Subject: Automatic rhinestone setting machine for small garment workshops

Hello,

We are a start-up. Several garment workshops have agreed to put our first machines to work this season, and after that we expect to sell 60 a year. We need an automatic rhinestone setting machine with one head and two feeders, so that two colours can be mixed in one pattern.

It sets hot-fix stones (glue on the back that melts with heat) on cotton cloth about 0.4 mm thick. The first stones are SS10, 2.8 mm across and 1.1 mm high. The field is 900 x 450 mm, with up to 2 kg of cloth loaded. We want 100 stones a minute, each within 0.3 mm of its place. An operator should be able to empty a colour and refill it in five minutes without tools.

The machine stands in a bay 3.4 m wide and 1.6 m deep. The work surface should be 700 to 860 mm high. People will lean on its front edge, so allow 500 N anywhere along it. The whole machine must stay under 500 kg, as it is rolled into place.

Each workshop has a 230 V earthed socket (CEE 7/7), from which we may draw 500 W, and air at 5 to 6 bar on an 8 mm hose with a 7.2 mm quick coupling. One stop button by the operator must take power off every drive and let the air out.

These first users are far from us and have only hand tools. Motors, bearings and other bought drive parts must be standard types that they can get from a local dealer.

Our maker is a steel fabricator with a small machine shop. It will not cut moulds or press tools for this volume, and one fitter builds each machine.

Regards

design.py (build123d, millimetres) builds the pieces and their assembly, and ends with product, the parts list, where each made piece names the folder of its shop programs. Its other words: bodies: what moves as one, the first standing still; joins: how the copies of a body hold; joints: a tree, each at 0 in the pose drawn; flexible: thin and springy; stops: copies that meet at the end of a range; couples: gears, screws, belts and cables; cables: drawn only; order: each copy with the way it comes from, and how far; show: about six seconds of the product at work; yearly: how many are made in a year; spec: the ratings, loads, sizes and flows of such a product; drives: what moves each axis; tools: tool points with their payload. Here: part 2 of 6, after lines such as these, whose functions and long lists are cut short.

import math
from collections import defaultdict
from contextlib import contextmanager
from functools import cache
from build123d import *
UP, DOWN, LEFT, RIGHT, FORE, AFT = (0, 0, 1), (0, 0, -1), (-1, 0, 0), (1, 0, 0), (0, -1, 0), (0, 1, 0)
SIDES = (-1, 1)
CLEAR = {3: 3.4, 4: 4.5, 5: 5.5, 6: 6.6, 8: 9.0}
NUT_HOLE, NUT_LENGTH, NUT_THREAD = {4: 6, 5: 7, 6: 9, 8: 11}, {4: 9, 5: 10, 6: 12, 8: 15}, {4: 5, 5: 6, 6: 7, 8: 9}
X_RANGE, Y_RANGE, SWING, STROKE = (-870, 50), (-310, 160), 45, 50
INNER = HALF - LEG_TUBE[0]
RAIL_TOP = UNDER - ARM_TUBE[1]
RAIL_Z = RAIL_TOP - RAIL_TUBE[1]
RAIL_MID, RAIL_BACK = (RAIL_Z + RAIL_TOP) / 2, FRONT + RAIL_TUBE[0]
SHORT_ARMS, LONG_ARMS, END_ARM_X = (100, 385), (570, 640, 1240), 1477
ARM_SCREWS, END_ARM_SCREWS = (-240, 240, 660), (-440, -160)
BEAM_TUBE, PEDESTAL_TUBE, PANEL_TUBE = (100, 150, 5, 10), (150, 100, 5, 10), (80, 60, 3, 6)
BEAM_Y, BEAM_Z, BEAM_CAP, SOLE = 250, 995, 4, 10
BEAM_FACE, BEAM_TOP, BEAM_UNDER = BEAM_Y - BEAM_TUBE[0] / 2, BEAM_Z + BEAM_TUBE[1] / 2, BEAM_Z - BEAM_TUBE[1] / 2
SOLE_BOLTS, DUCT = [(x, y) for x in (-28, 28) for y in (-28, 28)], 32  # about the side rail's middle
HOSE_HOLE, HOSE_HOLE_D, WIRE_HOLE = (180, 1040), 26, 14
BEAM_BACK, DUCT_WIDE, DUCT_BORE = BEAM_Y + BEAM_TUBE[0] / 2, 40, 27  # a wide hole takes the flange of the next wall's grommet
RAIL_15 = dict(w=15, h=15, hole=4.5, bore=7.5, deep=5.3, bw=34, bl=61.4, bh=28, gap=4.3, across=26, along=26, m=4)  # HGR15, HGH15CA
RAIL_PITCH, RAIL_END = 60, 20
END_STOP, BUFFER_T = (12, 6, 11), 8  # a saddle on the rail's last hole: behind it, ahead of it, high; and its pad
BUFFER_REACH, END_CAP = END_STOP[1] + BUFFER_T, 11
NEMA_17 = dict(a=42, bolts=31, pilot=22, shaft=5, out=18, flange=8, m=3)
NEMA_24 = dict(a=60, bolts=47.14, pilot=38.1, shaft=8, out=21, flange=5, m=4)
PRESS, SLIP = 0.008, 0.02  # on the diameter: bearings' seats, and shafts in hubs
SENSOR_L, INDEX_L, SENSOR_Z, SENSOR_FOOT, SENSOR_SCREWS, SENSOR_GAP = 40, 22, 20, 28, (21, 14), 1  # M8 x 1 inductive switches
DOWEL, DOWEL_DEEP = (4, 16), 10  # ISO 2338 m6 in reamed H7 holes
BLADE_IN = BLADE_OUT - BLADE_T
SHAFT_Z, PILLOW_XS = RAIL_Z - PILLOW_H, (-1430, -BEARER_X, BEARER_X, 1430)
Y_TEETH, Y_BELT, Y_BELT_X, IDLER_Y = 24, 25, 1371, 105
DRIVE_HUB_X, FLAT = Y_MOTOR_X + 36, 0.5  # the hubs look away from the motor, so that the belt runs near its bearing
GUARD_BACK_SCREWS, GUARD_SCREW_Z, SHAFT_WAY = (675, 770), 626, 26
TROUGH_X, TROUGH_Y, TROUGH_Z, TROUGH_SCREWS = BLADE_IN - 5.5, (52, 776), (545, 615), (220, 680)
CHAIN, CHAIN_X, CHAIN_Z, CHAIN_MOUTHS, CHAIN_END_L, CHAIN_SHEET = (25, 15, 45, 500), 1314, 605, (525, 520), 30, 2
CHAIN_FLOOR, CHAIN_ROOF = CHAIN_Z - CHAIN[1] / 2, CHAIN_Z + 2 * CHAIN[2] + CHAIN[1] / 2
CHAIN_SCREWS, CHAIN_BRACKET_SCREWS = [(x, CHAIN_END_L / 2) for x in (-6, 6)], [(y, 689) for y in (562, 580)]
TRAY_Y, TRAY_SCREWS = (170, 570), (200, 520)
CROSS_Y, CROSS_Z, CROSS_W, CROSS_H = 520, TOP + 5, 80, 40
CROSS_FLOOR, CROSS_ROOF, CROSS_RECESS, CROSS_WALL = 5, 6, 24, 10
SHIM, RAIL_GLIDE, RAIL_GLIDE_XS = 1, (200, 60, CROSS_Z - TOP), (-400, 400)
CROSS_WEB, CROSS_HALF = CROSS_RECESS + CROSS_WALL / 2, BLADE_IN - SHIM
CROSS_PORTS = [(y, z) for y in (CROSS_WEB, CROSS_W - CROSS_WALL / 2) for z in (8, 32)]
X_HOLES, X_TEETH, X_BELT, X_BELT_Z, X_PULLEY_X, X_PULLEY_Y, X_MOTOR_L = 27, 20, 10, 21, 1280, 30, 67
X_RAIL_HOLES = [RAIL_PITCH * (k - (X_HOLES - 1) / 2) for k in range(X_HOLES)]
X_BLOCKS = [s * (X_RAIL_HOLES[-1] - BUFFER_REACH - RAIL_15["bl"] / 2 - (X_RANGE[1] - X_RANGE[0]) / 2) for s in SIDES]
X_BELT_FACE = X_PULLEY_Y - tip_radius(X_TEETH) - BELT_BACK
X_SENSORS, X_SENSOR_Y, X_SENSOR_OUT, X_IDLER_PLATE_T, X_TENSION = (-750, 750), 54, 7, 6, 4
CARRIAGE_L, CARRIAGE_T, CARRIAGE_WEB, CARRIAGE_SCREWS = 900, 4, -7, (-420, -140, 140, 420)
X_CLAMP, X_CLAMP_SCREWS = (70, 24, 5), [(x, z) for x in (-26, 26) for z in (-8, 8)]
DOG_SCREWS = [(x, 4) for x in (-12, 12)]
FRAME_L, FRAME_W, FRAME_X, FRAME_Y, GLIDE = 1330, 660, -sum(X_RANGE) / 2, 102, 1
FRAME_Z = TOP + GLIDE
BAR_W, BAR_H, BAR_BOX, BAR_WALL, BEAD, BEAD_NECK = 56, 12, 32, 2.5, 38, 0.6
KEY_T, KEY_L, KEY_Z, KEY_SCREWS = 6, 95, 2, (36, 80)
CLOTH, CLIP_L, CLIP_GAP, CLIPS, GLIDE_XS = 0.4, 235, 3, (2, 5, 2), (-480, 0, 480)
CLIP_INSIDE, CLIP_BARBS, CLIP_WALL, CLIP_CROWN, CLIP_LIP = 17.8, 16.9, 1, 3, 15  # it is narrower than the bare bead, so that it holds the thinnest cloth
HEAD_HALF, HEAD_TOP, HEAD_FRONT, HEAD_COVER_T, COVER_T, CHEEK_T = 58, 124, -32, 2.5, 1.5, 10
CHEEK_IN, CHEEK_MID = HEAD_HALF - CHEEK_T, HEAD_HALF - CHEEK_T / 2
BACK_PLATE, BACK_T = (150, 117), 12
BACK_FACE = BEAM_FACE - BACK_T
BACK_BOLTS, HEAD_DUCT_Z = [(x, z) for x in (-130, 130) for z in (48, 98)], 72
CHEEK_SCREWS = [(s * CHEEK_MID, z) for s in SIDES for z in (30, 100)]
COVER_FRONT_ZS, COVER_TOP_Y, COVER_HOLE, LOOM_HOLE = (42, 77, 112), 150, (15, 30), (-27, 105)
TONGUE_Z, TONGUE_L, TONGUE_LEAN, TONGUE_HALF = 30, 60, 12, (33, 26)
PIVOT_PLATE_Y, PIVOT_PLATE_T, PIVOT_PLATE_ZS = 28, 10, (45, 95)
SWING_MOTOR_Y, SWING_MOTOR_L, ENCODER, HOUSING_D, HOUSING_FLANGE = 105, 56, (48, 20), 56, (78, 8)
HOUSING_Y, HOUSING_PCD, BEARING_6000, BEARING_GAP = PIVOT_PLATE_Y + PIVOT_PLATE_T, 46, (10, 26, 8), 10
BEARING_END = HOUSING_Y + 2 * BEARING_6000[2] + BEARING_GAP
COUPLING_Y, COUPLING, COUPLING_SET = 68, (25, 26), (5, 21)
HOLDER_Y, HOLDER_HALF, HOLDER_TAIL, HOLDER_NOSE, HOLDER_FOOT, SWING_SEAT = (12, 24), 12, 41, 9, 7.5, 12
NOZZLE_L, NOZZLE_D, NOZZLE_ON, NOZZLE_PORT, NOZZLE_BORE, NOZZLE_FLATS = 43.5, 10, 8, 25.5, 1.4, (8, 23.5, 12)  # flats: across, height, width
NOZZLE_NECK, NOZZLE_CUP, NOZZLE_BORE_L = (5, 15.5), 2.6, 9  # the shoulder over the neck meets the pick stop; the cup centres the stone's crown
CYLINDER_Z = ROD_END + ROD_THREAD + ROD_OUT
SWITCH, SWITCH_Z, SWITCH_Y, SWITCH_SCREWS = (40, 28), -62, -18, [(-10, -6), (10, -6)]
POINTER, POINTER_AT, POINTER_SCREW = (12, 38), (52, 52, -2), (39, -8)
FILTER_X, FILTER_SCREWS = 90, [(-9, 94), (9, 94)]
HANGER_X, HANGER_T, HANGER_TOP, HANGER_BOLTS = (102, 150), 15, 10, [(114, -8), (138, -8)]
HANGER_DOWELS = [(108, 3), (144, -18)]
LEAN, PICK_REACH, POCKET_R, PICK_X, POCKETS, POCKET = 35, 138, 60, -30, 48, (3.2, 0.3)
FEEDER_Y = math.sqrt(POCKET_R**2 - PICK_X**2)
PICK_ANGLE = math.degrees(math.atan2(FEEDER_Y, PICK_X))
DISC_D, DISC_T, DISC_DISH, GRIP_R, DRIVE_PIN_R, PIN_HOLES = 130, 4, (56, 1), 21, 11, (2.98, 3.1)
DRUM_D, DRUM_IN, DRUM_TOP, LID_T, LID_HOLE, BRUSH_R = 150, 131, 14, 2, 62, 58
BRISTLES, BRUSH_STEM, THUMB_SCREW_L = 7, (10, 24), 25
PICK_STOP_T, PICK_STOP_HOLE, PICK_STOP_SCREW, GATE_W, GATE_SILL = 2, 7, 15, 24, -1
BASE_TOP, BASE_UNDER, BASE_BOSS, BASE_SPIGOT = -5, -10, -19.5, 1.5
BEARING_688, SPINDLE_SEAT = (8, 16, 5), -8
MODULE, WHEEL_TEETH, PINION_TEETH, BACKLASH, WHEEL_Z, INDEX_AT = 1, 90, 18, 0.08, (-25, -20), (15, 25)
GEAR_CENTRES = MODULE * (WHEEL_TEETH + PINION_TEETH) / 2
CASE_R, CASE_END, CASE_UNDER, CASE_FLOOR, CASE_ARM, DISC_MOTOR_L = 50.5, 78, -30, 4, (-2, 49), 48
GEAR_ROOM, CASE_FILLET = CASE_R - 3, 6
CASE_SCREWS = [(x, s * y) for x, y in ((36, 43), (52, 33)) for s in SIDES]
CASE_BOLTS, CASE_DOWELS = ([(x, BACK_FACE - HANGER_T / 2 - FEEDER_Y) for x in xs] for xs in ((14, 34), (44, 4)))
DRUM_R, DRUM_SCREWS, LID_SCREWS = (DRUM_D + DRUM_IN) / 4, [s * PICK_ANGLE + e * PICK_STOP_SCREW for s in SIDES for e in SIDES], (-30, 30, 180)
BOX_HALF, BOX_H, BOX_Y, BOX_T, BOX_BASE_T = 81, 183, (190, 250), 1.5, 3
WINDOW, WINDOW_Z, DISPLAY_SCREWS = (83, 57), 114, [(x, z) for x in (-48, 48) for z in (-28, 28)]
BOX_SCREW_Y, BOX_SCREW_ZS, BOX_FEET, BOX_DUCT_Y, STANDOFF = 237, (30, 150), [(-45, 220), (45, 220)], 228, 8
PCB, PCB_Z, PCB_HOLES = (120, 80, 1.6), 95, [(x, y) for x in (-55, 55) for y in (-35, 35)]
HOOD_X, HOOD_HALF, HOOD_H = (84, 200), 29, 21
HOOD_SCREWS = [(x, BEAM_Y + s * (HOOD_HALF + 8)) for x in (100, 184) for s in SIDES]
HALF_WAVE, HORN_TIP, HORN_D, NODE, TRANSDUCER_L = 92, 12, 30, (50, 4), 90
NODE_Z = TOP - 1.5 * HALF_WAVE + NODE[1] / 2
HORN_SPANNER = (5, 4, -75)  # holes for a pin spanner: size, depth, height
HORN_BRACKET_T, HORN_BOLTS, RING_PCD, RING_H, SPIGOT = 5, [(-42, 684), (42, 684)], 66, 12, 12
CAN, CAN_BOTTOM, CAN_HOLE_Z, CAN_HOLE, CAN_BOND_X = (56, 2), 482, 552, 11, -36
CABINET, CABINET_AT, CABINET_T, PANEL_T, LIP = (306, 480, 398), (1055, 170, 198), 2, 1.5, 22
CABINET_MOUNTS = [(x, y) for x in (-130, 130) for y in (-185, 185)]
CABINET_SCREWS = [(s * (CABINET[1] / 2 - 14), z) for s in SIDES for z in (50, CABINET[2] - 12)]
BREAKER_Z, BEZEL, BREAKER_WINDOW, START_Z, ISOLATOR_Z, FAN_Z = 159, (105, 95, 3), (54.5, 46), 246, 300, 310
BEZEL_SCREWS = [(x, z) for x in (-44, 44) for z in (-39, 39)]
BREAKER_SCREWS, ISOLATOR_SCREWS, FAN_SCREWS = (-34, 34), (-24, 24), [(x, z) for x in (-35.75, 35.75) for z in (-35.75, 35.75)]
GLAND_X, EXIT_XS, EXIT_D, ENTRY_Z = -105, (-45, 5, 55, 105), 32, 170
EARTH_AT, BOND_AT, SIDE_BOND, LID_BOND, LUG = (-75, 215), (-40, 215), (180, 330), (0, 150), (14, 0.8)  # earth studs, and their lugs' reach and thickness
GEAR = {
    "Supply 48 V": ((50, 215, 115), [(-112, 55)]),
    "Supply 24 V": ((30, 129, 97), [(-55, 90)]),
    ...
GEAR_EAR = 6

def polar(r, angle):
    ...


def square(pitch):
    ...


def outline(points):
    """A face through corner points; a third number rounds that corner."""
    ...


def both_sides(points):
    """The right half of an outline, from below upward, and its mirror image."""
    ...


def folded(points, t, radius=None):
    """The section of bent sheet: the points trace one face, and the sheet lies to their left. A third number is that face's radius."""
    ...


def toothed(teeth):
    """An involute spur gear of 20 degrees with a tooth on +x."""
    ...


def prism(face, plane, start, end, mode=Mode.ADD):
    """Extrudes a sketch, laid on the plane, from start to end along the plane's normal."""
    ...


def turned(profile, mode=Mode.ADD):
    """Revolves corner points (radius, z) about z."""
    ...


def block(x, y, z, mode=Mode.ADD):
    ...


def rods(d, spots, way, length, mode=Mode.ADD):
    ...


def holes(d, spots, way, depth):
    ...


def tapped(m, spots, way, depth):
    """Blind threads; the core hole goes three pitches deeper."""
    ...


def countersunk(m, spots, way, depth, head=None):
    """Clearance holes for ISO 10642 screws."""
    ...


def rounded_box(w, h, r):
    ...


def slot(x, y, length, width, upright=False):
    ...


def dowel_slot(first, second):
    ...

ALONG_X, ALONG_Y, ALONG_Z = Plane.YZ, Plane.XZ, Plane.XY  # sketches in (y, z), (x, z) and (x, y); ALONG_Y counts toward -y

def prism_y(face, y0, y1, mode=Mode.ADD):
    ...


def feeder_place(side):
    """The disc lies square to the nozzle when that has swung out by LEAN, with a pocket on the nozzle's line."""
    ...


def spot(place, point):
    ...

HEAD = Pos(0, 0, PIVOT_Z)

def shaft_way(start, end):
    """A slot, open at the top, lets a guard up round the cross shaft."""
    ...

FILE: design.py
def make_right_trough():
    """Guards a Y belt with its pulley and idler from below, and hangs on the side rail."""
    (front, back), (low, high), t = TROUGH_Y, TROUGH_Z, COVER_T
    with BuildPart() as p:
        prism_y(folded([(TROUGH_X, high), (TROUGH_X, low), (INNER, low), (INNER, GUARD_SCREW_Z + 7)], t), front + 4, back - 4)
        prism(folded([(INNER - 4, back), (TROUGH_X, back), (TROUGH_X, front), (INNER - 4, front)], t), ALONG_Z, low + 4, RAIL_Z - 3)
        block((INNER - t, INNER), (front, IDLER_Y + 52), (SHAFT_Z - 22, RAIL_TOP), Mode.SUBTRACT)  # the idler's plate closes this corner
        shaft_way(TROUGH_X, INNER)
        holes(CLEAR[4], [(INNER, y, GUARD_SCREW_Z) for y in TROUGH_SCREWS], LEFT, t)
    return p.part


def make_left_trough():
    return mirror(make_right_trough(), Plane.YZ)


def make_sensor_bracket():
    with BuildPart() as p:
        prism_y(folded([(0, SENSOR_Z + 10), (0, 0), (SENSOR_FOOT, 0)], 2), -21, 21)
        holes(8.3, [(0, 0, SENSOR_Z)], RIGHT, 2)
        holes(CLEAR[4], [(SENSOR_SCREWS[0], e * SENSOR_SCREWS[1], 0) for e in SIDES], UP, 2)
    return p.part


def make_chain_tray():
    """Bears the drag chain's lower run, and hangs on a table arm."""
    half, t = CHAIN[0] / 2 + 0.5, CHAIN_SHEET
    web = CHAIN_X - half - t - 1
    with BuildPart() as p:
        prism_y(folded([(CHAIN_X + half, CHAIN_FLOOR), (web, CHAIN_FLOOR), (web, RAIL_TOP), (LONG_ARMS[2] - 12, RAIL_TOP)], t), *TRAY_Y)
        holes(CLEAR[4], [(LONG_ARMS[2], y, RAIL_TOP) for y in TRAY_SCREWS], DOWN, t)
        holes(12, [(LONG_ARMS[2], ARM_SCREWS[1], RAIL_TOP)], DOWN, t)  # lets a board's screw in
        holes(3, [(CHAIN_X + x, CHAIN_MOUTHS[0] + y, CHAIN_FLOOR) for x, y in CHAIN_SCREWS], DOWN, t)
    return p.part


def make_chain_bracket():
    """Takes the drag chain's moving end along with the right blade."""
    t, (last, z) = CHAIN_SHEET, CHAIN_BRACKET_SCREWS[-1]
    with BuildPart() as p:
        prism_y(folded([(BLADE_IN, z - 8), (BLADE_IN, CHAIN_ROOF + t), (CHAIN_X - CHAIN[0] / 2, CHAIN_ROOF + t)], t), CHAIN_MOUTHS[1], last + 8)
        holes(CLEAR[4], [(BLADE_IN, y, z) for y, z in CHAIN_BRACKET_SCREWS], LEFT, t)
        holes(3, [(CHAIN_X + x, CHAIN_MOUTHS[1] + y, CHAIN_ROOF) for x, y in CHAIN_SCREWS], UP, t)
    return p.part


# Cross rail and X axis

CROSS_OUTLINE = [(0, 0), (CROSS_W, 0), (CROSS_W, CROSS_H), (0, CROSS_H), (0, CROSS_H - CROSS_ROOF), (CROSS_RECESS, CROSS_H - CROSS_ROOF),
    (CROSS_RECESS, CROSS_FLOOR), (0, CROSS_FLOOR)]
CROSS_HOLLOW = [(CROSS_RECESS + CROSS_WALL, CROSS_FLOOR), (CROSS_W - CROSS_WALL, CROSS_FLOOR), (CROSS_W - CROSS_WALL, CROSS_H - CROSS_ROOF),
    (CROSS_RECESS + CROSS_WALL, CROSS_H - CROSS_ROOF)]


def make_cross_rail():
    with BuildPart() as p:
        prism(outline(CROSS_OUTLINE), ALONG_X, -CROSS_HALF, CROSS_HALF)
        prism(outline(CROSS_HOLLOW), ALONG_X, -CROSS_HALF, CROSS_HALF, Mode.SUBTRACT)
        # seats of the motor (NEMA 24 pilot) and the idler, and threads
        holes(NEMA_24["pilot"] + 0.1, [(X_PULLEY_X, X_PULLEY_Y, CROSS_H)], DOWN, CROSS_H)
        holes(38 + 2 * X_TENSION, [(-X_PULLEY_X, X_PULLEY_Y, CROSS_H)], DOWN, CROSS_H)
        holes(4, [(s * X_PULLEY_X + x, X_PULLEY_Y + y, CROSS_H) for s in SIDES for x, y in square(NEMA_24["bolts"])], DOWN, CROSS_ROOF)
        tapped(4, [(x, CROSS_WEB, CROSS_H) for x in X_RAIL_HOLES], DOWN, 9)  # drilled from a full-length jig at the nominal pitch, so that a new X rail fits
        tapped(4, [(x + e * SENSOR_SCREWS[1], X_SENSOR_Y + SENSOR_SCREWS[0], CROSS_H) for x in X_SENSORS for e in SIDES], DOWN, 8)
        for s in SIDES:
            tapped(5, [(s * CROSS_HALF, y, z) for y, z in CROSS_PORTS], (-s, 0, 0), 13)
    return p.part


def make_rail_shim():
    """Its thickness is picked to fill what is left between the cross rail and a blade, so that the Y blocks run free."""
    with BuildPart() as p:
        prism(rounded_box(CROSS_W, CROSS_H, 1).moved(Location((CROSS_W / 2, CROSS_H / 2))), ALONG_X, -SHIM / 2, SHIM / 2)
        holes(CLEAR[5], [(-SHIM / 2, y, z) for y, z in CROSS_PORTS], RIGHT, SHIM)
    return p.part


def make_rail_glide():
    """Bears the cross rail's middle on the table, so that the clamp frame carries only itself."""
    with BuildPart() as p:
        prism(rounded_box(*RAIL_GLIDE[:2], 10), ALONG_Z, 0, RAIL_GLIDE[2])
    return p.part


def make_x_idler_plate():
    t = X_IDLER_PLATE_T
    with BuildPart() as p:
        prism(rounded_box(76, 60, 5), ALONG_Z, 0, t)
        holes(CLEAR[8], [(0, 0, 0)], UP, t)
        for x, y in square(NEMA_24["bolts"]):  # slots tension the belt
            prism(slot(x, y, CLEAR[4] + 2 * X_TENSION, CLEAR[4]), ALONG_Z, 0, t, Mode.SUBTRACT)
    return p.part


def make_belt_dog():
    """Own y from the carriage's web, z from the belt's middle."""
    (long, high, _), deep = X_CLAMP, X_BELT_FACE - CARRIAGE_WEB
    with BuildPart() as p:
        prism_y(rounded_box(long, high, 3), 0, deep)
        holes(CLEAR[3], [(x, 0, z) for x, z in X_CLAMP_SCREWS], AFT, deep)
        holes(6, [(x, 0, z) for x, z in X_CLAMP_SCREWS], AFT, 6)
        tapped(5, [(x, 0, z) for x, z in DOG_SCREWS], AFT, 10)
    return p.part


def make_carriage():
    t, top, low = CARRIAGE_T, CROSS_H + RAIL_15["bh"], FRAME_Z + BAR_H - CROSS_Z
    bar = FRAME_Y + FRAME_W / 2 - BAR_BOX / 2 - CROSS_Y
    with BuildPart() as p:
        prism(folded([(bar - 12, low), (CARRIAGE_WEB, low), (CARRIAGE_WEB, top), (CROSS_WEB + 20, top)], t), ALONG_X, -CARRIAGE_L / 2, CARRIAGE_L / 2)
        holes(CLEAR[4], [(x + a, CROSS_WEB + b, top) for x in X_BLOCKS for a, b in square(RAIL_15["along"])], UP, t)
        holes(CLEAR[4], [(x, bar, low) for x in CARRIAGE_SCREWS], UP, t)
        holes(CLEAR[5], [(x, CARRIAGE_WEB, X_BELT_Z + z) for x, z in DOG_SCREWS], FORE, t)
    return p.part


# Clamp frame

BEAD_LINE = [(BAR_W - BEAD_NECK, 5.5), (BAR_W, 7), (BAR_W, BAR_H - 1.5), (BAR_W - 1.5, BAR_H), (BEAD + 1.5, BAR_H)]
BAR_OUTLINE = [(0, 0), (BAR_W - BEAD_NECK, 0), *BEAD_LINE, (BEAD, BAR_H - 1.5), (BEAD, 7), (BEAD + BEAD_NECK, 5.5), (BEAD + BEAD_NECK, 2), (BAR_BOX, 2),
    (BAR_BOX, BAR_H - 1), (BAR_BOX - 1, BAR_H), (1, BAR_H), (0, BAR_H - 1)]
BAR_HOLLOWS = [[(a, c), (b, c), (b, d), (a, d)] for a, b, c, d in ((BAR_WALL, BAR_BOX - BAR_WALL, KEY_Z - 0.3, KEY_Z + KEY_T), (BEAD + 3, BAR_W - 3, 2, BAR_H - 2.5))]
# Own z from the bead's top: a rib that stops on the cloth, a raised crown that lengthens the legs, barbs with a lead-in, and on the inner side a lip to lift it by
CLIP_LEG = [(CLIP_WALL / 2, CLOTH), (CLIP_WALL / 2, CLIP_CROWN), (CLIP_INSIDE / 2 - 0.3, CLIP_CROWN), (CLIP_INSIDE / 2 + 0.5, CLIP_CROWN - 0.8), (CLIP_INSIDE / 2, -5),
    (CLIP_BARBS / 2, -6.5), (CLIP_BARBS / 2, -7), (CLIP_BARBS / 2 + 1, -9), (CLIP_BARBS / 2 + 1 + CLIP_WALL, -9), (CLIP_BARBS / 2 + CLIP_WALL, -6.8),
    (CLIP_INSIDE / 2 + CLIP_WALL, -5), (CLIP_INSIDE / 2 + 0.5 + CLIP_WALL, CLIP_CROWN - 0.4)]
CLIP_OUTLINE = [*CLIP_LEG, (CLIP_LEG[-1][0] + 0.4, CLIP_CROWN), (CLIP_LIP, CLIP_CROWN), (CLIP_LIP, CLIP_CROWN + CLIP_WALL), (-CLIP_INSIDE / 2, CLIP_CROWN + CLIP_WALL),
    *((-y, z) for y, z in reversed(CLIP_LEG))]


def frame_bar(length, more=()):
    """Own y from the outer edge inward; both ends mitred."""
    half = length / 2
    with BuildPart() as p:
        prism(outline(BAR_OUTLINE), ALONG_X, -half, half)
        for hollow in BAR_HOLLOWS:
            prism(outline(hollow), ALONG_X, -half, half, Mode.SUBTRACT)
        prism(outline(both_sides([(half + 1, -1), (half - 60, 60)])), ALONG_Z, -1, BAR_H + 1, Mode.INTERSECT)
        holes(CLEAR[4], [(s * (half - x), BAR_BOX / 2, BAR_H) for s in SIDES for x in KEY_SCREWS], DOWN, BAR_H - KEY_Z - KEY_T)
        if more:
            holes(4, [(x, BAR_BOX / 2, BAR_H) for x in more], DOWN, BAR_H - KEY_Z - KEY_T)
    return p.part


def make_front_bar():
    return frame_bar(FRAME_L)


def make_rear_bar():
    return frame_bar(FRAME_L, CARRIAGE_SCREWS)


def make_side_bar():
    return frame_bar(FRAME_W)


def make_corner_key():
    a, b = BAR_WALL + 0.3, BAR_BOX - BAR_WALL - 0.3
    with BuildPart() as p:
        prism(outline([(a, a, 1), (KEY_L, a, 3), (KEY_L, b, 3), (b, b), (b, KEY_L, 3), (a, KEY_L, 3)]), ALONG_Z, 0, KEY_T)
        holes(4, [q for x in KEY_SCREWS for q in ((x, BAR_BOX / 2, 0), (BAR_BOX / 2, x, 0))], UP, KEY_T)
    return p.part


def make_glide():
    with BuildPart() as p:
        prism(rounded_box(200, BAR_BOX - 4, 4), ALONG_Z, 0, GLIDE)
    return p.part


def make_clip():
    with BuildPart() as p:
        prism(outline(CLIP_OUTLINE), ALONG_X, -CLIP_L / 2, CLIP_L / 2)
    return p.part


# Head


def make_back_plate(milled=True):
    (half, top), (a, _) = BACK_PLATE, HANGER_X
    with BuildPart() as p:
        prism_y(outline(both_sides([(a, 14, 4), (a, -24, 3), (half, -24, 3), (half, top, 3)])), 0, BACK_T)
        holes(CLEAR[8], [(x, 0, z) for x, z in BACK_BOLTS], AFT, BACK_T)
        holes(DUCT_WIDE, [(0, 0, HEAD_DUCT_Z)], AFT, BACK_T)
        countersunk(5, [(x, BACK_T, z) for x, z in CHEEK_SCREWS], FORE, BACK_T)
        holes(6, [(s * x, 0, z) for s in SIDES for x, z in HANGER_BOLTS], AFT, BACK_T)
        holes(3, [(FILTER_X + x, 0, z) for x, z in FILTER_SCREWS], AFT, BACK_T)
        if milled:  # a hole and a slot for each hanger's dowels
            for first, second in ([(s * x, z) for x, z in HANGER_DOWELS] for s in SIDES):
                holes(DOWEL[0], [(first[0], 0, first[1])], AFT, BACK_T)
                prism_y(dowel_slot(first, second), 0, BACK_T, Mode.SUBTRACT)
    return p.part


def make_cheek():
    front, top, t = HEAD_FRONT + HEAD_COVER_T, HEAD_TOP - HEAD_COVER_T, CHEEK_T
    with BuildPart() as p:
        prism(outline([(front, 34), (6, 34, 5), (10, 10, 5), (BACK_FACE, 10), (BACK_FACE, top), (front, top, 3)]), ALONG_X, -t / 2, t / 2)
        tapped(4, [(0, front, z) for z in COVER_FRONT_ZS], AFT, 8)
        tapped(4, [(0, COVER_TOP_Y, top)], DOWN, 8)
        tapped(5, [(0, BACK_FACE, z) for _, z in CHEEK_SCREWS[:2]], FORE, 10)
        holes(CLEAR[5], [(-t / 2, PIVOT_PLATE_Y + PIVOT_PLATE_T / 2, z) for z in PIVOT_PLATE_ZS], RIGHT, t)
        holes(5, [(-t / 2, sum(HOLDER_Y) / 2, polar(HOLDER_TAIL, SWING)[0])], RIGHT, t)  # the swing's stop screw
    return p.part


def make_pivot_plate():
    t = PIVOT_PLATE_T
    with BuildPart() as p:
        prism_y(outline(both_sides([(30, -72, 8), (30, -40, 10), (CHEEK_IN, -15, 10), (CHEEK_IN, 110)])), 0, t)
        holes(22, [(0, 0, 0)], AFT, t)
        countersunk(4, [(x, 0, z) for x, z in square(HOUSING_PCD / math.sqrt(2))], AFT, t)
        holes(4, [(POINTER_SCREW[0], 0, POINTER_SCREW[1])], AFT, t)
        holes(8, [(0, 0, HOLDER_TAIL)], AFT, t)  # M8 x 1 for the home switch
        holes(DUCT, [(0, 0, HEAD_DUCT_Z + 8)], AFT, t)
        for s in SIDES:
            tapped(5, [(s * CHEEK_IN, t / 2, z) for z in PIVOT_PLATE_ZS], (-s, 0, 0), 10)
    return p.part


def make_head_cover():
    back, down = polar(TONGUE_L, 90 - TONGUE_LEAN)
    with BuildPart() as p:
        prism(folded([(BACK_FACE, HEAD_TOP), (HEAD_FRONT, HEAD_TOP), (HEAD_FRONT, TONGUE_Z), (HEAD_FRONT + back, TONGUE_Z - down)], HEAD_COVER_T),
            ALONG_X, -HEAD_HALF, HEAD_HALF)
        a, b = TONGUE_HALF
        prism_y(outline(both_sides([(b - 0.5, TONGUE_Z - down - 4), (a, TONGUE_Z - 4), (a, TONGUE_Z + 3), (HEAD_HALF, TONGUE_Z + 3, 3), (HEAD_HALF, HEAD_TOP + 1)])),
            HEAD_FRONT - 1, BACK_FACE, Mode.INTERSECT)
        holes(CLEAR[4], [(s * CHEEK_MID, HEAD_FRONT, z) for s in SIDES for z in COVER_FRONT_ZS], AFT, HEAD_COVER_T)
        holes(CLEAR[4], [(s * CHEEK_MID, COVER_TOP_Y, HEAD_TOP) for s in SIDES], DOWN, HEAD_COVER_T)
        holes(COVER_HOLE[1], [(0, COVER_HOLE[0], HEAD_TOP)], DOWN, HEAD_COVER_T)
        holes(WIRE_HOLE, [(LOOM_HOLE[0], HEAD_FRONT, LOOM_HOLE[1])], AFT, HEAD_COVER_T)
    return p.part


# Turned pieces are lists of (radius, z)
HOUSING_DEEP, HOUSING_L = BEARING_END - HOUSING_Y, SWING_MOTOR_Y - HOUSING_Y
FLANGE_R, FLANGE_Z, REGISTER_R = HOUSING_FLANGE[0] / 2, HOUSING_L - HOUSING_FLANGE[1], NEMA_24["pilot"] / 2 + SLIP
HOUSING = [(13.5, 0), (HOUSING_D / 2 - 0.5, 0), (HOUSING_D / 2, 0.5), (HOUSING_D / 2, FLANGE_Z), (FLANGE_R - 0.5, FLANGE_Z), (FLANGE_R, FLANGE_Z + 0.5),
    (FLANGE_R, HOUSING_L - 0.5), (FLANGE_R - 0.5, HOUSING_L), (REGISTER_R + 0.4, HOUSING_L), (REGISTER_R, HOUSING_L - 0.4), (REGISTER_R, HOUSING_L - 2.5), (14, HOUSING_L - 2.5),
    (14, HOUSING_DEEP + 3), (11.5, HOUSING_DEEP + 3), (11.5, HOUSING_DEEP), (13 - PRESS / 2, HOUSING_DEEP), (13 - PRESS / 2, 0.5)]
SPACER = [(11.5, 0), (12.65, 0), (12.95, 0.3), (12.95, BEARING_GAP - 0.3), (12.65, BEARING_GAP), (11.5, BEARING_GAP)]
SLEEVE = [(5, 0), (6.7, 0), (7, 0.3), (7, COUPLING_Y - BEARING_END - 0.3), (6.7, COUPLING_Y - BEARING_END), (5, COUPLING_Y - BEARING_END)]
PIN_END = COUPLING_Y + 12
SWING_PIN = [(0, HOLDER_Y[0]), (5.5, HOLDER_Y[0]), (SWING_SEAT / 2 + 0.02, HOLDER_Y[0] + 0.5),
    (SWING_SEAT / 2 + 0.02, HOLDER_Y[1]), (7.25, HOLDER_Y[1]), (7.25, HOUSING_Y),
             (5 + PRESS / 2, HOUSING_Y), (5 + PRESS / 2, BEARING_END - 0.5), (5 - SLIP / 2, BEARING_END), (5 - SLIP / 2, PIN_END - 0.5), (4.5, PIN_END), (0, PIN_END)]
NOZZLE = [(0, 0), (1.6, 0), (NOZZLE_NECK[0] / 2, 5), (NOZZLE_NECK[0] / 2, NOZZLE_NECK[1], 0.5), (NOZZLE_D / 2 - 0.3, NOZZLE_NECK[1]), (NOZZLE_D / 2, NOZZLE_NECK[1] + 0.3),
    (NOZZLE_D / 2, NOZZLE_L - 0.5), (NOZZLE_D / 2 - 0.5, NOZZLE_L), (0, NOZZLE_L)]


def make_pivot_housing():
    with BuildPart() as p:  # seat of two 6000 bearings and, in line with them, of the motor's pilot (NEMA 24)
        turned(HOUSING)
        holes(5, [(HOUSING_D / 2, 0, COUPLING_Y - HOUSING_Y + z) for z in COUPLING_SET], LEFT, HOUSING_D / 2)  # let the key in
        tapped(4, [(x, y, 0) for x, y in square(HOUSING_PCD / math.sqrt(2))], UP, 12)
        holes(4, [(x, y, HOUSING_L) for x, y in square(NEMA_24["bolts"])], DOWN, HOUSING_FLANGE[1])
    return p.part


def make_bearing_spacer():
    with BuildPart() as p:
        turned(SPACER)
    return p.part


def make_pin_sleeve():
    with BuildPart() as p:
        turned(SLEEVE)
    return p.part


def make_swing_pin():
    with BuildPart() as p:
        turned(SWING_PIN)
        block((SWING_SEAT / 2 - FLAT, 8), (-5, 5), (HOLDER_Y[0] + 3, HOLDER_Y[1] - 3), Mode.SUBTRACT)
        block((5 - FLAT, 8), (-5, 5), (COUPLING_Y + 2, COUPLING_Y + 8), Mode.SUBTRACT)
    return p.part


def make_holder():
    low, (front, back), half = CYLINDER_Z - HOLDER_FOOT, HOLDER_Y, HOLDER_HALF
    with BuildPart() as p:
        prism_y(outline(both_sides([(half, low), (half, 10, 10), (HOLDER_NOSE, 20, 10), (HOLDER_NOSE, HOLDER_TAIL + HOLDER_NOSE, HOLDER_NOSE)])), front, back)
        block((-half, half), (-half - 1, front), (low, CYLINDER_Z))
        holes(SWING_SEAT, [(0, front, 0)], AFT, back - front)
        holes(16.2, [(0, 0, low)], UP, HOLDER_FOOT)  # ISO 6432 nose
        holes(4, [(half, (front + back) / 2, 0)], LEFT, half)
    return p.part


def make_switch_bracket():
    z = CYLINDER_Z - HOLDER_FOOT
    with BuildPart() as p:
        prism(folded([(13, z), (SWITCH_Y, z), (SWITCH_Y, SWITCH_Z - 12)], COVER_T), ALONG_X, -15, 15)
        holes(16.2, [(0, 0, z)], DOWN, COVER_T)
        holes(CLEAR[3], [(x, SWITCH_Y, SWITCH_Z + up) for x, up in SWITCH_SCREWS], AFT, COVER_T)
    return p.part


def make_nozzle():
    with BuildPart() as p:
        turned(NOZZLE)
        tapped(6, [(0, 0, NOZZLE_L)], DOWN, NOZZLE_ON + 1.5)  # ISO 6432 rod end
        holes(3, [(0, 0, NOZZLE_L)], DOWN, NOZZLE_L - NOZZLE_BORE_L)
        holes(NOZZLE_BORE, [(0, 0, 0)], UP, NOZZLE_BORE_L)
        turned([(0, 0), (NOZZLE_CUP / 2, 0), (0, NOZZLE_CUP / 2)], Mode.SUBTRACT)
        holes(3, [(NOZZLE_D / 2, 0, NOZZLE_PORT)], LEFT, NOZZLE_D / 2)  # M3 vacuum port
        across, z, wide = NOZZLE_FLATS
        for s in SIDES:  # for a spanner and the barb's gasket
            block((s * across / 2, s * NOZZLE_D), (-NOZZLE_D, NOZZLE_D), (z - wide / 2, z + wide / 2), Mode.SUBTRACT)
    return p.part


# Feeders


def make_hanger():
    """In the head's x and z; its slanted end seats the right feeder's gear case."""
    a, b = HANGER_X
    place = HEAD.inverse() * feeder_place(1)
    x, _, z = spot(place, (0, 0, BASE_UNDER))
    slope = math.tan(math.radians(LEAN))
    with BuildPart() as p:
        prism_y(outline([(a, z + (a - x) * slope), (b, z + (b - x) * slope), (b, HANGER_TOP, 2), (a, HANGER_TOP, 2)]), -HANGER_T / 2, HANGER_T / 2)
        holes(CLEAR[6], [(u, -HANGER_T / 2, v) for u, v in HANGER_BOLTS], AFT, HANGER_T)
        tapped(5, [spot(place, (u, -FEEDER_Y, BASE_UNDER)) for u, _ in CASE_BOLTS], Plane(place).z_dir, 13)
        holes(DOWEL[0], [(u, -HANGER_T / 2, v) for u, v in HANGER_DOWELS], AFT, HANGER_T)
        holes(DOWEL[0], [spot(place, (u, -FEEDER_Y, BASE_UNDER)) for u, _ in CASE_DOWELS], Plane(place).z_dir, DOWEL_DEEP)
    return p.part


def make_right_case():
    r, (a, b), reach = CASE_R, CASE_ARM, BACK_FACE - FEEDER_Y
    floor = CASE_UNDER + CASE_FLOOR
    with BuildPart() as p:
        prism(outline([(-r, -r, r), (CASE_END, -r, 38), (CASE_END, r, 22), (b, r, CASE_FILLET), (b, reach, 2), (a, reach, 2), (a, r, CASE_FILLET), (-r, r, r + a - CASE_FILLET)]),
            ALONG_Z, CASE_UNDER, BASE_UNDER)
        with BuildSketch(Plane.XY.offset(floor)):  # the gears' room
            Circle(GEAR_ROOM)
            with Locations((GEAR_CENTRES - 5, 0)):
                RectangleRounded(50, 42, 6)
        extrude(amount=BASE_UNDER - floor, mode=Mode.SUBTRACT)
        holes(20, [(0, 0, floor)], DOWN, CASE_FLOOR)
        holes(NEMA_17["pilot"] + 0.1, [(GEAR_CENTRES, 0, floor)], DOWN, CASE_FLOOR)  # NEMA 17
        countersunk(3, [(GEAR_CENTRES + x, y, floor) for x, y in square(NEMA_17["bolts"])], DOWN, CASE_FLOOR)
        holes(8, [(*INDEX_AT, floor)], DOWN, CASE_FLOOR)  # M8 x 1 for the index switch
        holes(CLEAR[3], [(x, y, BASE_UNDER) for x, y in CASE_SCREWS], DOWN, BASE_UNDER - CASE_UNDER)
        holes(CLEAR[5], [(x, y, BASE_UNDER) for x, y in CASE_BOLTS], DOWN, BASE_UNDER - CASE_UNDER)
        holes(DOWEL[0], [(*CASE_DOWELS[0], BASE_UNDER)], DOWN, DOWEL_DEEP)  # a hole and a slot for the hanger's dowels
        prism(dowel_slot(*CASE_DOWELS), ALONG_Z, BASE_UNDER - DOWEL_DEEP, BASE_UNDER, Mode.SUBTRACT)
    return p.part


def make_left_case():
    return mirror(make_right_case(), Plane.XZ)


SEAT_END, SPIGOT_R, SPIGOT_Z = SPINDLE_SEAT - 2 * BEARING_688[2], GEAR_ROOM - SLIP, BASE_UNDER - BASE_SPIGOT  # the spigot in the case sets the gears' centres
FEEDER_BASE = [(6.8, BASE_BOSS), (19.5, BASE_BOSS), (20, BASE_BOSS + 0.5), (20, SPIGOT_Z), (SPIGOT_R - 0.3, SPIGOT_Z), (SPIGOT_R, SPIGOT_Z + 0.3), (SPIGOT_R, BASE_UNDER),
    (DRUM_D / 2 - 0.5, BASE_UNDER), (DRUM_D / 2, BASE_UNDER + 0.5),
    (DRUM_D / 2, BASE_TOP - 0.3), (DRUM_D / 2 - 0.3, BASE_TOP),
               (16, BASE_TOP), (16, SPINDLE_SEAT), (8.4, SPINDLE_SEAT), (8 - PRESS / 2, SPINDLE_SEAT - 0.4), (8 - PRESS / 2, SEAT_END), (6.8, SEAT_END)]
DRUM = [(DRUM_IN / 2, BASE_TOP), (DRUM_D / 2, BASE_TOP), (DRUM_D / 2, DRUM_TOP), (DRUM_IN / 2 + 0.5, DRUM_TOP), (DRUM_IN / 2, DRUM_TOP - 0.5)]
DISC = [(4, -DISC_T), (DISC_D / 2, -DISC_T), (DISC_D / 2, -0.3), (DISC_D / 2 - 0.3, 0), (DISC_DISH[0] / 2, 0), (DISC_DISH[0] / 2 - 1, -DISC_DISH[1]), (4, -DISC_DISH[1])]
SPINDLE_END, SPINDLE_TOP, RELIEF = -33, 10, (3.8, -1.6, 2)
SPINDLE = [(0, SPINDLE_END), (3.5, SPINDLE_END), (4 - SLIP / 2, SPINDLE_END + 0.5), (4 - SLIP / 2, SEAT_END),
    (4 + PRESS / 2, SEAT_END + 0.5), (4 + PRESS / 2, SPINDLE_SEAT),
           (5.2, SPINDLE_SEAT), (5.2, SPINDLE_SEAT + 0.5), (15, SPINDLE_SEAT + 0.5), (15, -DISC_T), (3.98, -DISC_T), (3.98, -2), (3.6, -1.6),
           (2.5, -1.6), (2.5, SPINDLE_TOP - 0.6), (1.9, SPINDLE_TOP), (0, SPINDLE_TOP)]
WHEEL_R, PINION_R = MODULE * (WHEEL_TEETH / 2 + 1), MODULE * (PINION_TEETH / 2 + 1)

WHEEL = [(4, SPINDLE_END), (8.5, SPINDLE_END), (9, SPINDLE_END + 0.5), (9, WHEEL_Z[0]), (WHEEL_R, WHEEL_Z[0]),
    (WHEEL_R, WHEEL_Z[1]), (5.2, WHEEL_Z[1]), (5.2, SEAT_END), (4, SEAT_END)]
PINION_Z = (WHEEL_Z[0] - 0.5, WHEEL_Z[1] + 0.5)
PINION = [(2.5, PINION_Z[0]), (PINION_R, PINION_Z[0]), (PINION_R, PINION_Z[1]), (7, PINION_Z[1]), (7, -12.5), (6.5, -12), (2.5, -12)]
GRIP = [(0, -2.8), (1.2, -2.8), (1.485, -2.3), (1.485, 0), (2.5, 0), (2.5, 4), (3.5, 5), (3.5, 8.5), (3, 9), (0, 9)]
WHEEL_SET_Z, PINION_SET_Z, PINION_PHASE = -29, -15.7, 180 / PINION_TEETH


def make_feeder_base():
    with BuildPart() as p:
        turned(FEEDER_BASE)
        holes(3, [(x, y, BASE_TOP) for x, y in CASE_SCREWS if math.hypot(x, y) < DRUM_D / 2], DOWN, BASE_TOP - BASE_UNDER)
        holes(3, [(*polar(DRUM_R, a), BASE_TOP) for a in (*DRUM_SCREWS, *LID_SCREWS)], DOWN, BASE_TOP - BASE_UNDER)
    return p.part


def make_drum():
    with BuildPart() as p:
        turned(DRUM)
        holes(CLEAR[3], [(*polar(DRUM_R, a), DRUM_TOP) for a in (*DRUM_SCREWS, *LID_SCREWS)], DOWN, DRUM_TOP - BASE_TOP)
        block((-DRUM_D, 0), (-GATE_W / 2, GATE_W / 2), (GATE_SILL, DRUM_TOP), Mode.SUBTRACT)  # the stones run out here, at its lowest point
    return p.part


def make_gate():
    """Shuts the drum's outlet, and slides out when the lid's lowest screw is undone."""
    half, end = GATE_W / 2 - 0.15, -DRUM_D / 2 - 4
    with BuildPart() as p:
        prism(outline([(end, -half, 3), (-POCKET_R, -half), (-POCKET_R, half), (end, half, 3)]), ALONG_Z, GATE_SILL, DRUM_TOP)
        holes(DRUM_IN, [(0, 0, GATE_SILL)], UP, DRUM_TOP - GATE_SILL)
        holes(CLEAR[3], [(-DRUM_R, 0, GATE_SILL)], UP, DRUM_TOP - GATE_SILL)
    return p.part


def make_pick_stop():
    """Takes the nozzle's blow, and stops its cup just short of the stone; own x runs out through the picking place."""
    t, inner, half = PICK_STOP_T, POCKET_R - PICK_STOP_HOLE / 2 - 3, polar(DRUM_R, PICK_STOP_SCREW)[1] + 4.5
    with BuildPart() as p:
        prism(outline([(inner, 6, 3), (inner, -6, 3), (DRUM_IN / 2 - 1.5, -half, 2), (DRUM_D, -half), (DRUM_D, half), (DRUM_IN / 2 - 1.5, half, 2)]), ALONG_Z, 0, t)
        rods(DRUM_D, [(0, 0, 0)], UP, t, Mode.INTERSECT)
        holes(PICK_STOP_HOLE, [(POCKET_R, 0, 0)], UP, t)
        holes(CLEAR[3], [(*polar(DRUM_R, e * PICK_STOP_SCREW), 0) for e in SIDES], UP, t)
    return p.part


def make_lid():
    with BuildPart() as p:
        with BuildSketch(Plane.XY.offset(-LID_T / 2)):
            Circle(DRUM_D / 2)
            Circle(LID_HOLE / 2, mode=Mode.SUBTRACT)
            with Locations((PICK_X - 12, -FEEDER_Y - 12)):  # lets the nozzle in
                RectangleRounded(72, 44, 10, mode=Mode.SUBTRACT)
            with Locations(*(Location(polar(DRUM_D / 2, a), a) for a in DRUM_SCREWS if a > 0)):  # for the heads of the drum's screws
                SlotCenterToCenter(DRUM_D - 2 * DRUM_R, 7, mode=Mode.SUBTRACT)
        extrude(amount=LID_T)
        holes(CLEAR[3], [(*polar(DRUM_R, a), -LID_T / 2) for a in LID_SCREWS], UP, LID_T)
        holes(CLEAR[5], [(BRUSH_R, 0, -LID_T / 2)], UP, LID_T)
    return p.part


def pocket_spots():
    return [polar(POCKET_R, PICK_ANGLE + k * 360 / POCKETS) for k in range(POCKETS)]


def make_disc():
    with BuildPart() as p:
        turned(DISC)
        holes(POCKET[0], [(x, y, 0) for x, y in pocket_spots()], DOWN, POCKET[1])
        holes(3, [(0, s * GRIP_R, 0) for s in SIDES], DOWN, DISC_T)
        holes(PIN_HOLES[1], [(DRIVE_PIN_R, 0, 0)], DOWN, DISC_T)
    return p.part


def make_grip_stud():
    with BuildPart() as p:
        turned(GRIP)
    return p.part


def make_spindle():
    with BuildPart() as p:
        turned(SPINDLE)
        d, z, wide = RELIEF
        turned([(d / 2, z), (3, z), (3, z + wide), (d / 2, z + wide)], Mode.SUBTRACT)
        block((4 - FLAT, 6), (-4, 4), (WHEEL_SET_Z - 3, WHEEL_SET_Z + 3), Mode.SUBTRACT)
        holes(PIN_HOLES[0], [(DRIVE_PIN_R, 0, -DISC_T)], DOWN, 4)
    return p.part


def make_wheel():
    with BuildPart() as p:
        turned([(min(r, WHEEL_R - 4), z) for r, z in WHEEL])
        prism(Face(toothed(WHEEL_TEETH).outer_wire(), [Wire.make_circle(20)]), ALONG_Z, *WHEEL_Z)
        holes(4, [(9, 0, WHEEL_SET_Z)], LEFT, 9)
        holes(9, [(math.hypot(*INDEX_AT), 0, WHEEL_Z[1])], DOWN, WHEEL_Z[1] - WHEEL_Z[0])  # the index switch sees this hole once a turn
    return p.part


def make_pinion():
    with BuildPart() as p:
        turned([(min(r, 7.2), z) for r, z in PINION])
        prism(Face(toothed(PINION_TEETH).outer_wire(), [Wire.make_circle(5)]), ALONG_Z, *PINION_Z)
        holes(3, [(7, 0, PINION_SET_Z)], LEFT, 7)
    return p.part


# Box on the head; own z from the beam's top


def make_box_base():
    t, (front, back), x = BOX_BASE_T, BOX_Y, BOX_HALF - BOX_T
    with BuildPart() as p:
        prism(folded([(BEAM_FACE + 6, 0), (back, 0), (back, 14)], t), ALONG_X, 2 * t - x, x - 2 * t)
        prism(folded([(x, back - 20), (x, back), (-x, back), (-x, back - 20)], t), ALONG_Z, 3 * t, BOX_H - 4)
        holes(CLEAR[4], [(a, b, 0) for a, b in BOX_FEET], UP, t)
        holes(HOSE_HOLE_D, [(0, BOX_DUCT_Y, 0)], UP, t)
        holes(4.2, [(a, back, PCB_Z + b) for a, b in PCB_HOLES], FORE, t)
        for s in SIDES:
            holes(3, [(s * x, BOX_SCREW_Y, z) for z in BOX_SCREW_ZS], (-s, 0, 0), t)
    return p.part


def make_box_cover():
    t, (front, back), x = BOX_T, BOX_Y, BOX_HALF
    with BuildPart() as p:
        prism(folded([(-x, back), (-x, front), (x, front), (x, back)], t), ALONG_Z, 1, BOX_H - 2 * t - 0.5)
        prism(folded([(back, BOX_H), (front, BOX_H), (front, BOX_H - 20)], t), ALONG_X, 2 * t + 0.5 - x, x - 2 * t - 0.5)
        prism_y(rounded_box(*WINDOW, 1).moved(Location((0, WINDOW_Z))), front, front + t, Mode.SUBTRACT)
        holes(4.2, [(a, front, WINDOW_Z + b) for a, b in DISPLAY_SCREWS], AFT, t)
        holes(CLEAR[3], [(-x, BOX_SCREW_Y, z) for z in BOX_SCREW_ZS], RIGHT, 2 * x)
    return p.part


def make_head_board():
    with BuildPart() as p:
        prism(rounded_box(*PCB[:2], 2), ALONG_Z, 0, PCB[2])
        holes(3.2, [(x, y, 0) for x, y in PCB_HOLES], UP, PCB[2])
    return p.part


def make_valve_hood():
    a, h, t = HOOD_HALF, HOOD_H - COVER_T, COVER_T
    with BuildPart() as p:
        prism(folded([(-a - 14, 0), (t - a, 0), (t - a, h), (a - t, h), (a - t, 0), (a + 14, 0)], t), ALONG_X, *HOOD_X)
        holes(CLEAR[4], [(x, y - BEAM_Y, 0) for x, y in HOOD_SCREWS], UP, t)
    return p.part


# Ultrasonic stack

HORN = [(0, -HALF_WAVE), (HORN_D / 2 - 0.5, -HALF_WAVE), (HORN_D / 2, 0.5 - HALF_WAVE), (HORN_D / 2, -HALF_WAVE / 2), (HORN_TIP / 2, -HALF_WAVE / 2, 8),
    (HORN_TIP / 2, -0.5), (HORN_TIP / 2 - 0.5, 0), (0, 0)]
CAN_SEAT = CAN[0] / 2 - CAN[1] - 0.15
NODE_RING = [(21.5, -RING_H - SPIGOT), (CAN_SEAT - 0.5, -RING_H - SPIGOT), (CAN_SEAT, 0.5 - RING_H - SPIGOT), (CAN_SEAT, -RING_H),
    (37.5, -RING_H), (38, 0.5 - RING_H), (38, -0.7), (37.5, -0.2),
             (NODE[0] / 2 + 0.55, -0.2), (NODE[0] / 2 + 0.05, -0.7), (NODE[0] / 2 + 0.05, -NODE[1]), (21.5, -NODE[1])]


def make_horn():
    with BuildPart() as p:
        turned(HORN)
        tapped(10, [(0, 0, -HALF_WAVE)], UP, 15)
        d, deep, z = HORN_SPANNER
        for s in SIDES:
            holes(d, [(s * HORN_D / 2, 0, z)], (-s, 0, 0), deep)
    return p.part


def make_horn_bracket():
    t = HORN_BRACKET_T
    with BuildPart() as p:
        prism(folded([(RAIL_BACK, RAIL_TOP - NODE_Z - 3), (RAIL_BACK, 0), (42, 0)], t), ALONG_X, -56, 56)
        holes(42, [(0, 0, 0)], UP, t)
        holes(5, [(x, y, 0) for x, y in square(RING_PCD / math.sqrt(2))], UP, t)
        for x, z in HORN_BOLTS:  # slots set the tip level with the table
            prism_y(slot(x, z - NODE_Z, 14, CLEAR[6], upright=True), RAIL_BACK, RAIL_BACK + t, Mode.SUBTRACT)
    return p.part


def make_node_ring():
    with BuildPart() as p:
        turned(NODE_RING)
        holes(CLEAR[5], [(x, y, 0) for x, y in square(RING_PCD / math.sqrt(2))], DOWN, RING_H)
        for s in SIDES:
            holes(3, [(s * CAN_SEAT, 0, -RING_H - SPIGOT / 2)], (-s, 0, 0), 6)
        holes(4, [(0, CAN_SEAT, -RING_H - SPIGOT / 2)], FORE, 6)  # earth screw
    return p.part


def make_can():
    with BuildPart() as p:
        rods(CAN[0], [(0, 0, 0)], DOWN, NODE_Z - RING_H - CAN_BOTTOM)
        holes(CAN[0] - 2 * CAN[1], [(0, 0, 0)], DOWN, NODE_Z - RING_H - CAN_BOTTOM)
        holes(CLEAR[3], [(-CAN[0] / 2, 0, -SPIGOT / 2)], RIGHT, CAN[0])
        holes(CLEAR[4], [(0, CAN[0] / 2, -SPIGOT / 2)], FORE, 8)  # earth screw, on a spot masked from anodising
        holes(CAN_HOLE, [(CAN[0] / 2, 0, CAN_HOLE_Z - NODE_Z + RING_H)], LEFT, 8)
    return p.part


# Cabinet


def gear_screws(name):
    size, spots = GEAR[name]
    return [(x, y + s * (size[1] / 2 + GEAR_EAR)) for x, y in spots for s in SIDES]


def make_cabinet_body():
    x, y, h, t = CABINET[0] / 2, CABINET[1] / 2, CABINET[2], CABINET_T
    with BuildPart() as p:
        prism(folded([(-y, 40), (-y, 0), (y, 0), (y, 40)], t), ALONG_X, 2 * t + 0.5 - x, x - 2 * t - 0.5)
        for s in SIDES:
            prism(folded([(s * x, s * (y - LIP)), (s * x, s * y), (-s * x, s * y), (-s * x, s * (y - LIP))], t), ALONG_Z, 28, h - 2)
        for s in SIDES:
            holes(NUT_HOLE[4], [(s * x, a, z) for a, z in CABINET_SCREWS], (-s, 0, 0), t)
        # front: breaker, start button, isolator
        prism_y(rounded_box(*BREAKER_WINDOW, 1).moved(Location((0, BREAKER_Z))), -y, t - y, Mode.SUBTRACT)
        holes(NUT_HOLE[4], [(a, -y, BREAKER_Z + z) for a, z in BEZEL_SCREWS], AFT, t)
        holes(CLEAR[4], [(a, -y, BREAKER_Z) for a in BREAKER_SCREWS], AFT, t)
        holes(22.3, [(0, -y, START_Z)], AFT, t)
        holes(40.5, [(0, -y, ISOLATOR_Z)], AFT, t)
        holes(NUT_HOLE[4], [(a, -y, ISOLATOR_Z + a) for a in ISOLATOR_SCREWS], AFT, t)
        # back and floor: fan, cable entries, gear
        for k in range(-3, 4):
            prism_y(slot(0, FAN_Z + 10 * k, 2 * math.sqrt(38**2 - (10 * k) ** 2), 6), y - t, y, Mode.SUBTRACT)
        holes(CLEAR[4], [(a, y, FAN_Z + z) for a, z in FAN_SCREWS], FORE, t)
        holes(12.3, [(GLAND_X, y, ENTRY_Z)], FORE, t)
        holes(EXIT_D + 0.3, [(a, y, ENTRY_Z) for a in EXIT_XS], FORE, t)
        holes(NUT_HOLE[4], [(a, b, 0) for name in GEAR for a, b in gear_screws(name)], UP, t)
        holes(4, [(*EARTH_AT, 0), (*BOND_AT, 0)], UP, t)
        holes(CLEAR[6], [(a, b, 0) for a, b in CABINET_MOUNTS], UP, t)
    return p.part


def make_cabinet_side():
    with BuildPart() as p:
        prism(rounded_box(CABINET[1], CABINET[2] - 2, 2).moved(Location((0, CABINET[2] / 2 - 1))), ALONG_X, -PANEL_T / 2, PANEL_T / 2)
        holes(CLEAR[4], [(-PANEL_T / 2, y, z) for y, z in CABINET_SCREWS], RIGHT, PANEL_T)
        holes(4, [(-PANEL_T / 2, *SIDE_BOND)], RIGHT, PANEL_T)  # earth stud
        for k in range(-5, 6):  # air inlet
            prism(slot(16 * k, 80, 70, 6, upright=True), ALONG_X, -PANEL_T, PANEL_T, Mode.SUBTRACT)
    return p.part


def make_cabinet_lid():
    x, t = CABINET[0] / 2 + 2 * PANEL_T, PANEL_T
    with BuildPart() as p:
        prism_y(folded([(x, -LIP), (x, t), (-x, t), (-x, -LIP)], t), -CABINET[1] / 2, CABINET[1] / 2)
        holes(CLEAR[4], [(-x, y, z - CABINET[2]) for y, z in CABINET_SCREWS[1::2]], RIGHT, 2 * x)
        holes(4, [(*LID_BOND, 0)], UP, t)
    return p.part


def make_breaker_bezel():
    with BuildPart() as p:
        prism_y(rounded_box(*BEZEL[:2], 3), -BEZEL[2], 0)
        prism_y(rounded_box(82, 62, 3), -BEZEL[2], 0, Mode.SUBTRACT)
        holes(CLEAR[4], [(x, 0, z) for x, z in BEZEL_SCREWS], FORE, BEZEL[2])
    return p.part


# Standard parts

# head diameter, head height, key
HEADS = {
    "Cap screw": ("ISO4762", {3: (5.5, 3, 2.5), 4: (7, 4, 3), 5: (8.5, 5, 4), 6: (10, 6, 5), 8: (13, 8, 6)}),
    "Button screw": ("ISO7380", {3: (5.7, 1.65, 2), 4: (7.6, 2.2, 2.5), 5: (9.5, 2.75, 3), 6: (10.5, 3.3, 4)}),
    "Countersunk screw": ("ISO10642", {3: (6.72, 1.86, 2), 4: (8.96, 2.48, 2.5), 5: (11.2, 3.1, 3), 8: (17.92, 4.96, 5)}),
    "Set screw": ("ISO4026", {3: (3, 0, 1.5), 4: (4, 0, 2), 5: (5, 0, 2.5), 16: (16, 0, 8)}),
}
RIB = 0.04  # how far the ribs of a tube plug stand out


def hexagon(across):
    return outline([polar(across / math.sqrt(3), 60 * k) for k in range(6)])


@cache
def make_screw(kind, m, length):
    d, h, key = HEADS[kind][1][m]
    shank, r = [(0, -length), (0.38 * m, -length), (m / 2, 0.12 * m - length)], d / 2
    head, top, deep = {
        "Cap screw": ([(m / 2, 0), (r, 0), (r, 0.9 * h), (0.9 * r, h), (0, h)], h, 0.55 * h),
        "Button screw": ([(m / 2, 0), (r, 0), (r, 0.15 * h), (0.9 * r, 0.4 * h), (0.41 * r, h), (0, h)], h, 0.6 * h),
        "Countersunk screw": ([(m / 2, -h), (r, 0), (0, 0)], 0, 0.6 * h),
        "Set screw": ([(m / 2, 0), (0, 0)], 0, 0.4 * m),
    }[kind]
    with BuildPart() as p:
        turned(shank + head)
        prism(hexagon(key), ALONG_Z, top - deep, top, Mode.SUBTRACT)
    return p.part


def make_board_screw():
    with BuildPart() as p:
        turned([(0, -19), (0.5, -19), (2.4, -15.2), (2.4, 0), (4.55, 0), (4.55, 2.3), (3.05, 4), (0, 4)])
    return p.part


def make_insert_screw():
    with BuildPart() as p:
        turned([(0, -16), (0.1, -16), (1.5, -12.4), (1.5, -1.5), (3, 0), (0, 0)])
    return p.part


def make_nut(m, across, high):
    with BuildPart() as p:
        prism(hexagon(across), ALONG_Z, 0, high)
        holes(m, [(0, 0, 0)], UP, high)
    return p.part


def make_ring(bore, d, high):
    with BuildPart() as p:
        turned([(bore / 2, 0), (d / 2, 0), (d / 2, high), (bore / 2, high)])
    return p.part


def make_rivet_nut(m):
    """Its flush head, knurl and the bulge behind the wall are left out."""
    r, long, start = NUT_HOLE[m] / 2, NUT_LENGTH[m], NUT_THREAD[m] - NUT_LENGTH[m]
    with BuildPart() as p:
        turned([(m / 2, -long), (r - 0.3, -long), (r, 0.3 - long), (r, 0), (m / 2 + 0.3, 0), (m / 2 + 0.3, start), (m / 2, start)])
    return p.part


def make_earth_lug():
    with BuildPart() as p:
        rods(8, [(0, 0, 0)], UP, LUG[1])
        block((0, LUG[0] + 2), (-2.5, 2.5), (0, LUG[1]))
        holes(4.3, [(0, 0, 0)], UP, LUG[1])
    return p.part


def make_earth_stud():
    with BuildPart() as p:
        turned([(0, 0), (2, 0), (2, 9.5), (1.55, 10), (0, 10)])
    return p.part


def make_hand_nut():
    with BuildPart() as p:
        turned([(2.5, 0), (5, 0), (5, 6.5), (10, 6.5), (10, 11.5), (2.5, 11.5)])
    return p.part


def make_dowel(d, length):
    r, lead = d / 2, d / 10
    with BuildPart() as p:
        turned([(0, 0), (r - lead, 0), (r, lead), (r, length - lead), (r - lead, length), (0, length)])
    return p.part


def make_thumb_screw():
    with BuildPart() as p:
        turned([(0, -THUMB_SCREW_L), (1.2, -THUMB_SCREW_L), (1.5, 0.3 - THUMB_SCREW_L), (1.5, 0), (4.5, 0), (4.5, 2.5), (0, 2.5)])
    return p.part


def make_tube_plug(section):
    w, h, wall, r = section
    with BuildPart() as p:
        prism_y(rounded_box(w, h, r), -3, 0)
        prism_y(rounded_box(w - 2 * (wall - RIB), h - 2 * (wall - RIB), r - wall + RIB), 0, 10)
        prism_y(rounded_box(w - 2 * wall - 4, h - 2 * wall - 4, 1), 0, 10, Mode.SUBTRACT)
        holes(7, [(0, -3, 0)], AFT, 0.5)  # the moulding's gate
    return p.part


def make_blanking_plug():
    r, wall = DUCT / 2, BEAM_TUBE[2]
    with BuildPart() as p:
        turned([(0, 0), (r - 1.5, 0), (r - 1.5, -wall - 2), (r - 0.5, -wall - 2), (r + 0.5, -wall), (r, -wall), (r, 0), (r + 3, 0), (r + 2, 1.5), (0, 1.5)])
    return p.part


# Bought units


def make_ball_rail(size, spots):
    w, h, half = size["w"] / 2, size["h"], spots[-1] + RAIL_END
    with BuildPart() as p:
        prism(outline(both_sides([(w, 0), (w, 0.3 * h), (w - 2, 0.45 * h), (w - 2, 0.65 * h), (w, 0.8 * h), (w, h)])), ALONG_X, -half, half)
        holes(size["hole"], [(x, 0, 0) for x in spots], UP, h)
        holes(size["bore"], [(x, 0, h) for x in spots], DOWN, size["deep"])
    return p.part


def make_ball_block(size):
    w, h, b = size["w"] / 2 + 0.05, size["h"], size["bw"] / 2
    with BuildPart() as p:
        prism(outline(both_sides([(0, h + 0.05), (w, h + 0.05), (w, 0.8 * h - 0.03), (w - 2, 0.65 * h - 0.03), (w - 2, 0.45 * h + 0.03),
            (w, 0.3 * h + 0.03), (w, size["gap"]), (b, size["gap"]), (b, size["bh"])])[1:]),
              ALONG_X, -size["bl"] / 2, size["bl"] / 2)
        for s in SIDES:  # end caps with wipers
            block((s * (size["bl"] / 2 - END_CAP), s * size["bl"]), (-b, b), (size["bh"] - 1, size["bh"]), Mode.SUBTRACT)
        holes(size["m"], block_holes(size), DOWN, size["m"] + 2)
    return p.part


def block_holes(size):
    return [(e * size["along"] / 2, f * size["across"] / 2, size["bh"]) for e in SIDES for f in SIDES]


def make_end_stop(size):
    """It straddles the rail, whose top is z = 0; the block comes from +x."""
    (behind, ahead, high), w, m = END_STOP, size["w"] / 2, size["m"]
    with BuildPart() as p:
        block((-behind, ahead), (-w - 3, w + 3), (-3, high))
        block((-behind, ahead), (-w - 0.05, w + 0.05), (-3, 0), Mode.SUBTRACT)
        holes(CLEAR[m], [(0, 0, 0)], UP, high)
        holes(size["bore"], [(0, 0, high)], DOWN, m)
    return p.part


def make_buffer(size):
    with BuildPart() as p:
        block((END_STOP[1], BUFFER_REACH), (-size["w"] / 2, size["w"] / 2), (1, END_STOP[2]))
    return p.part
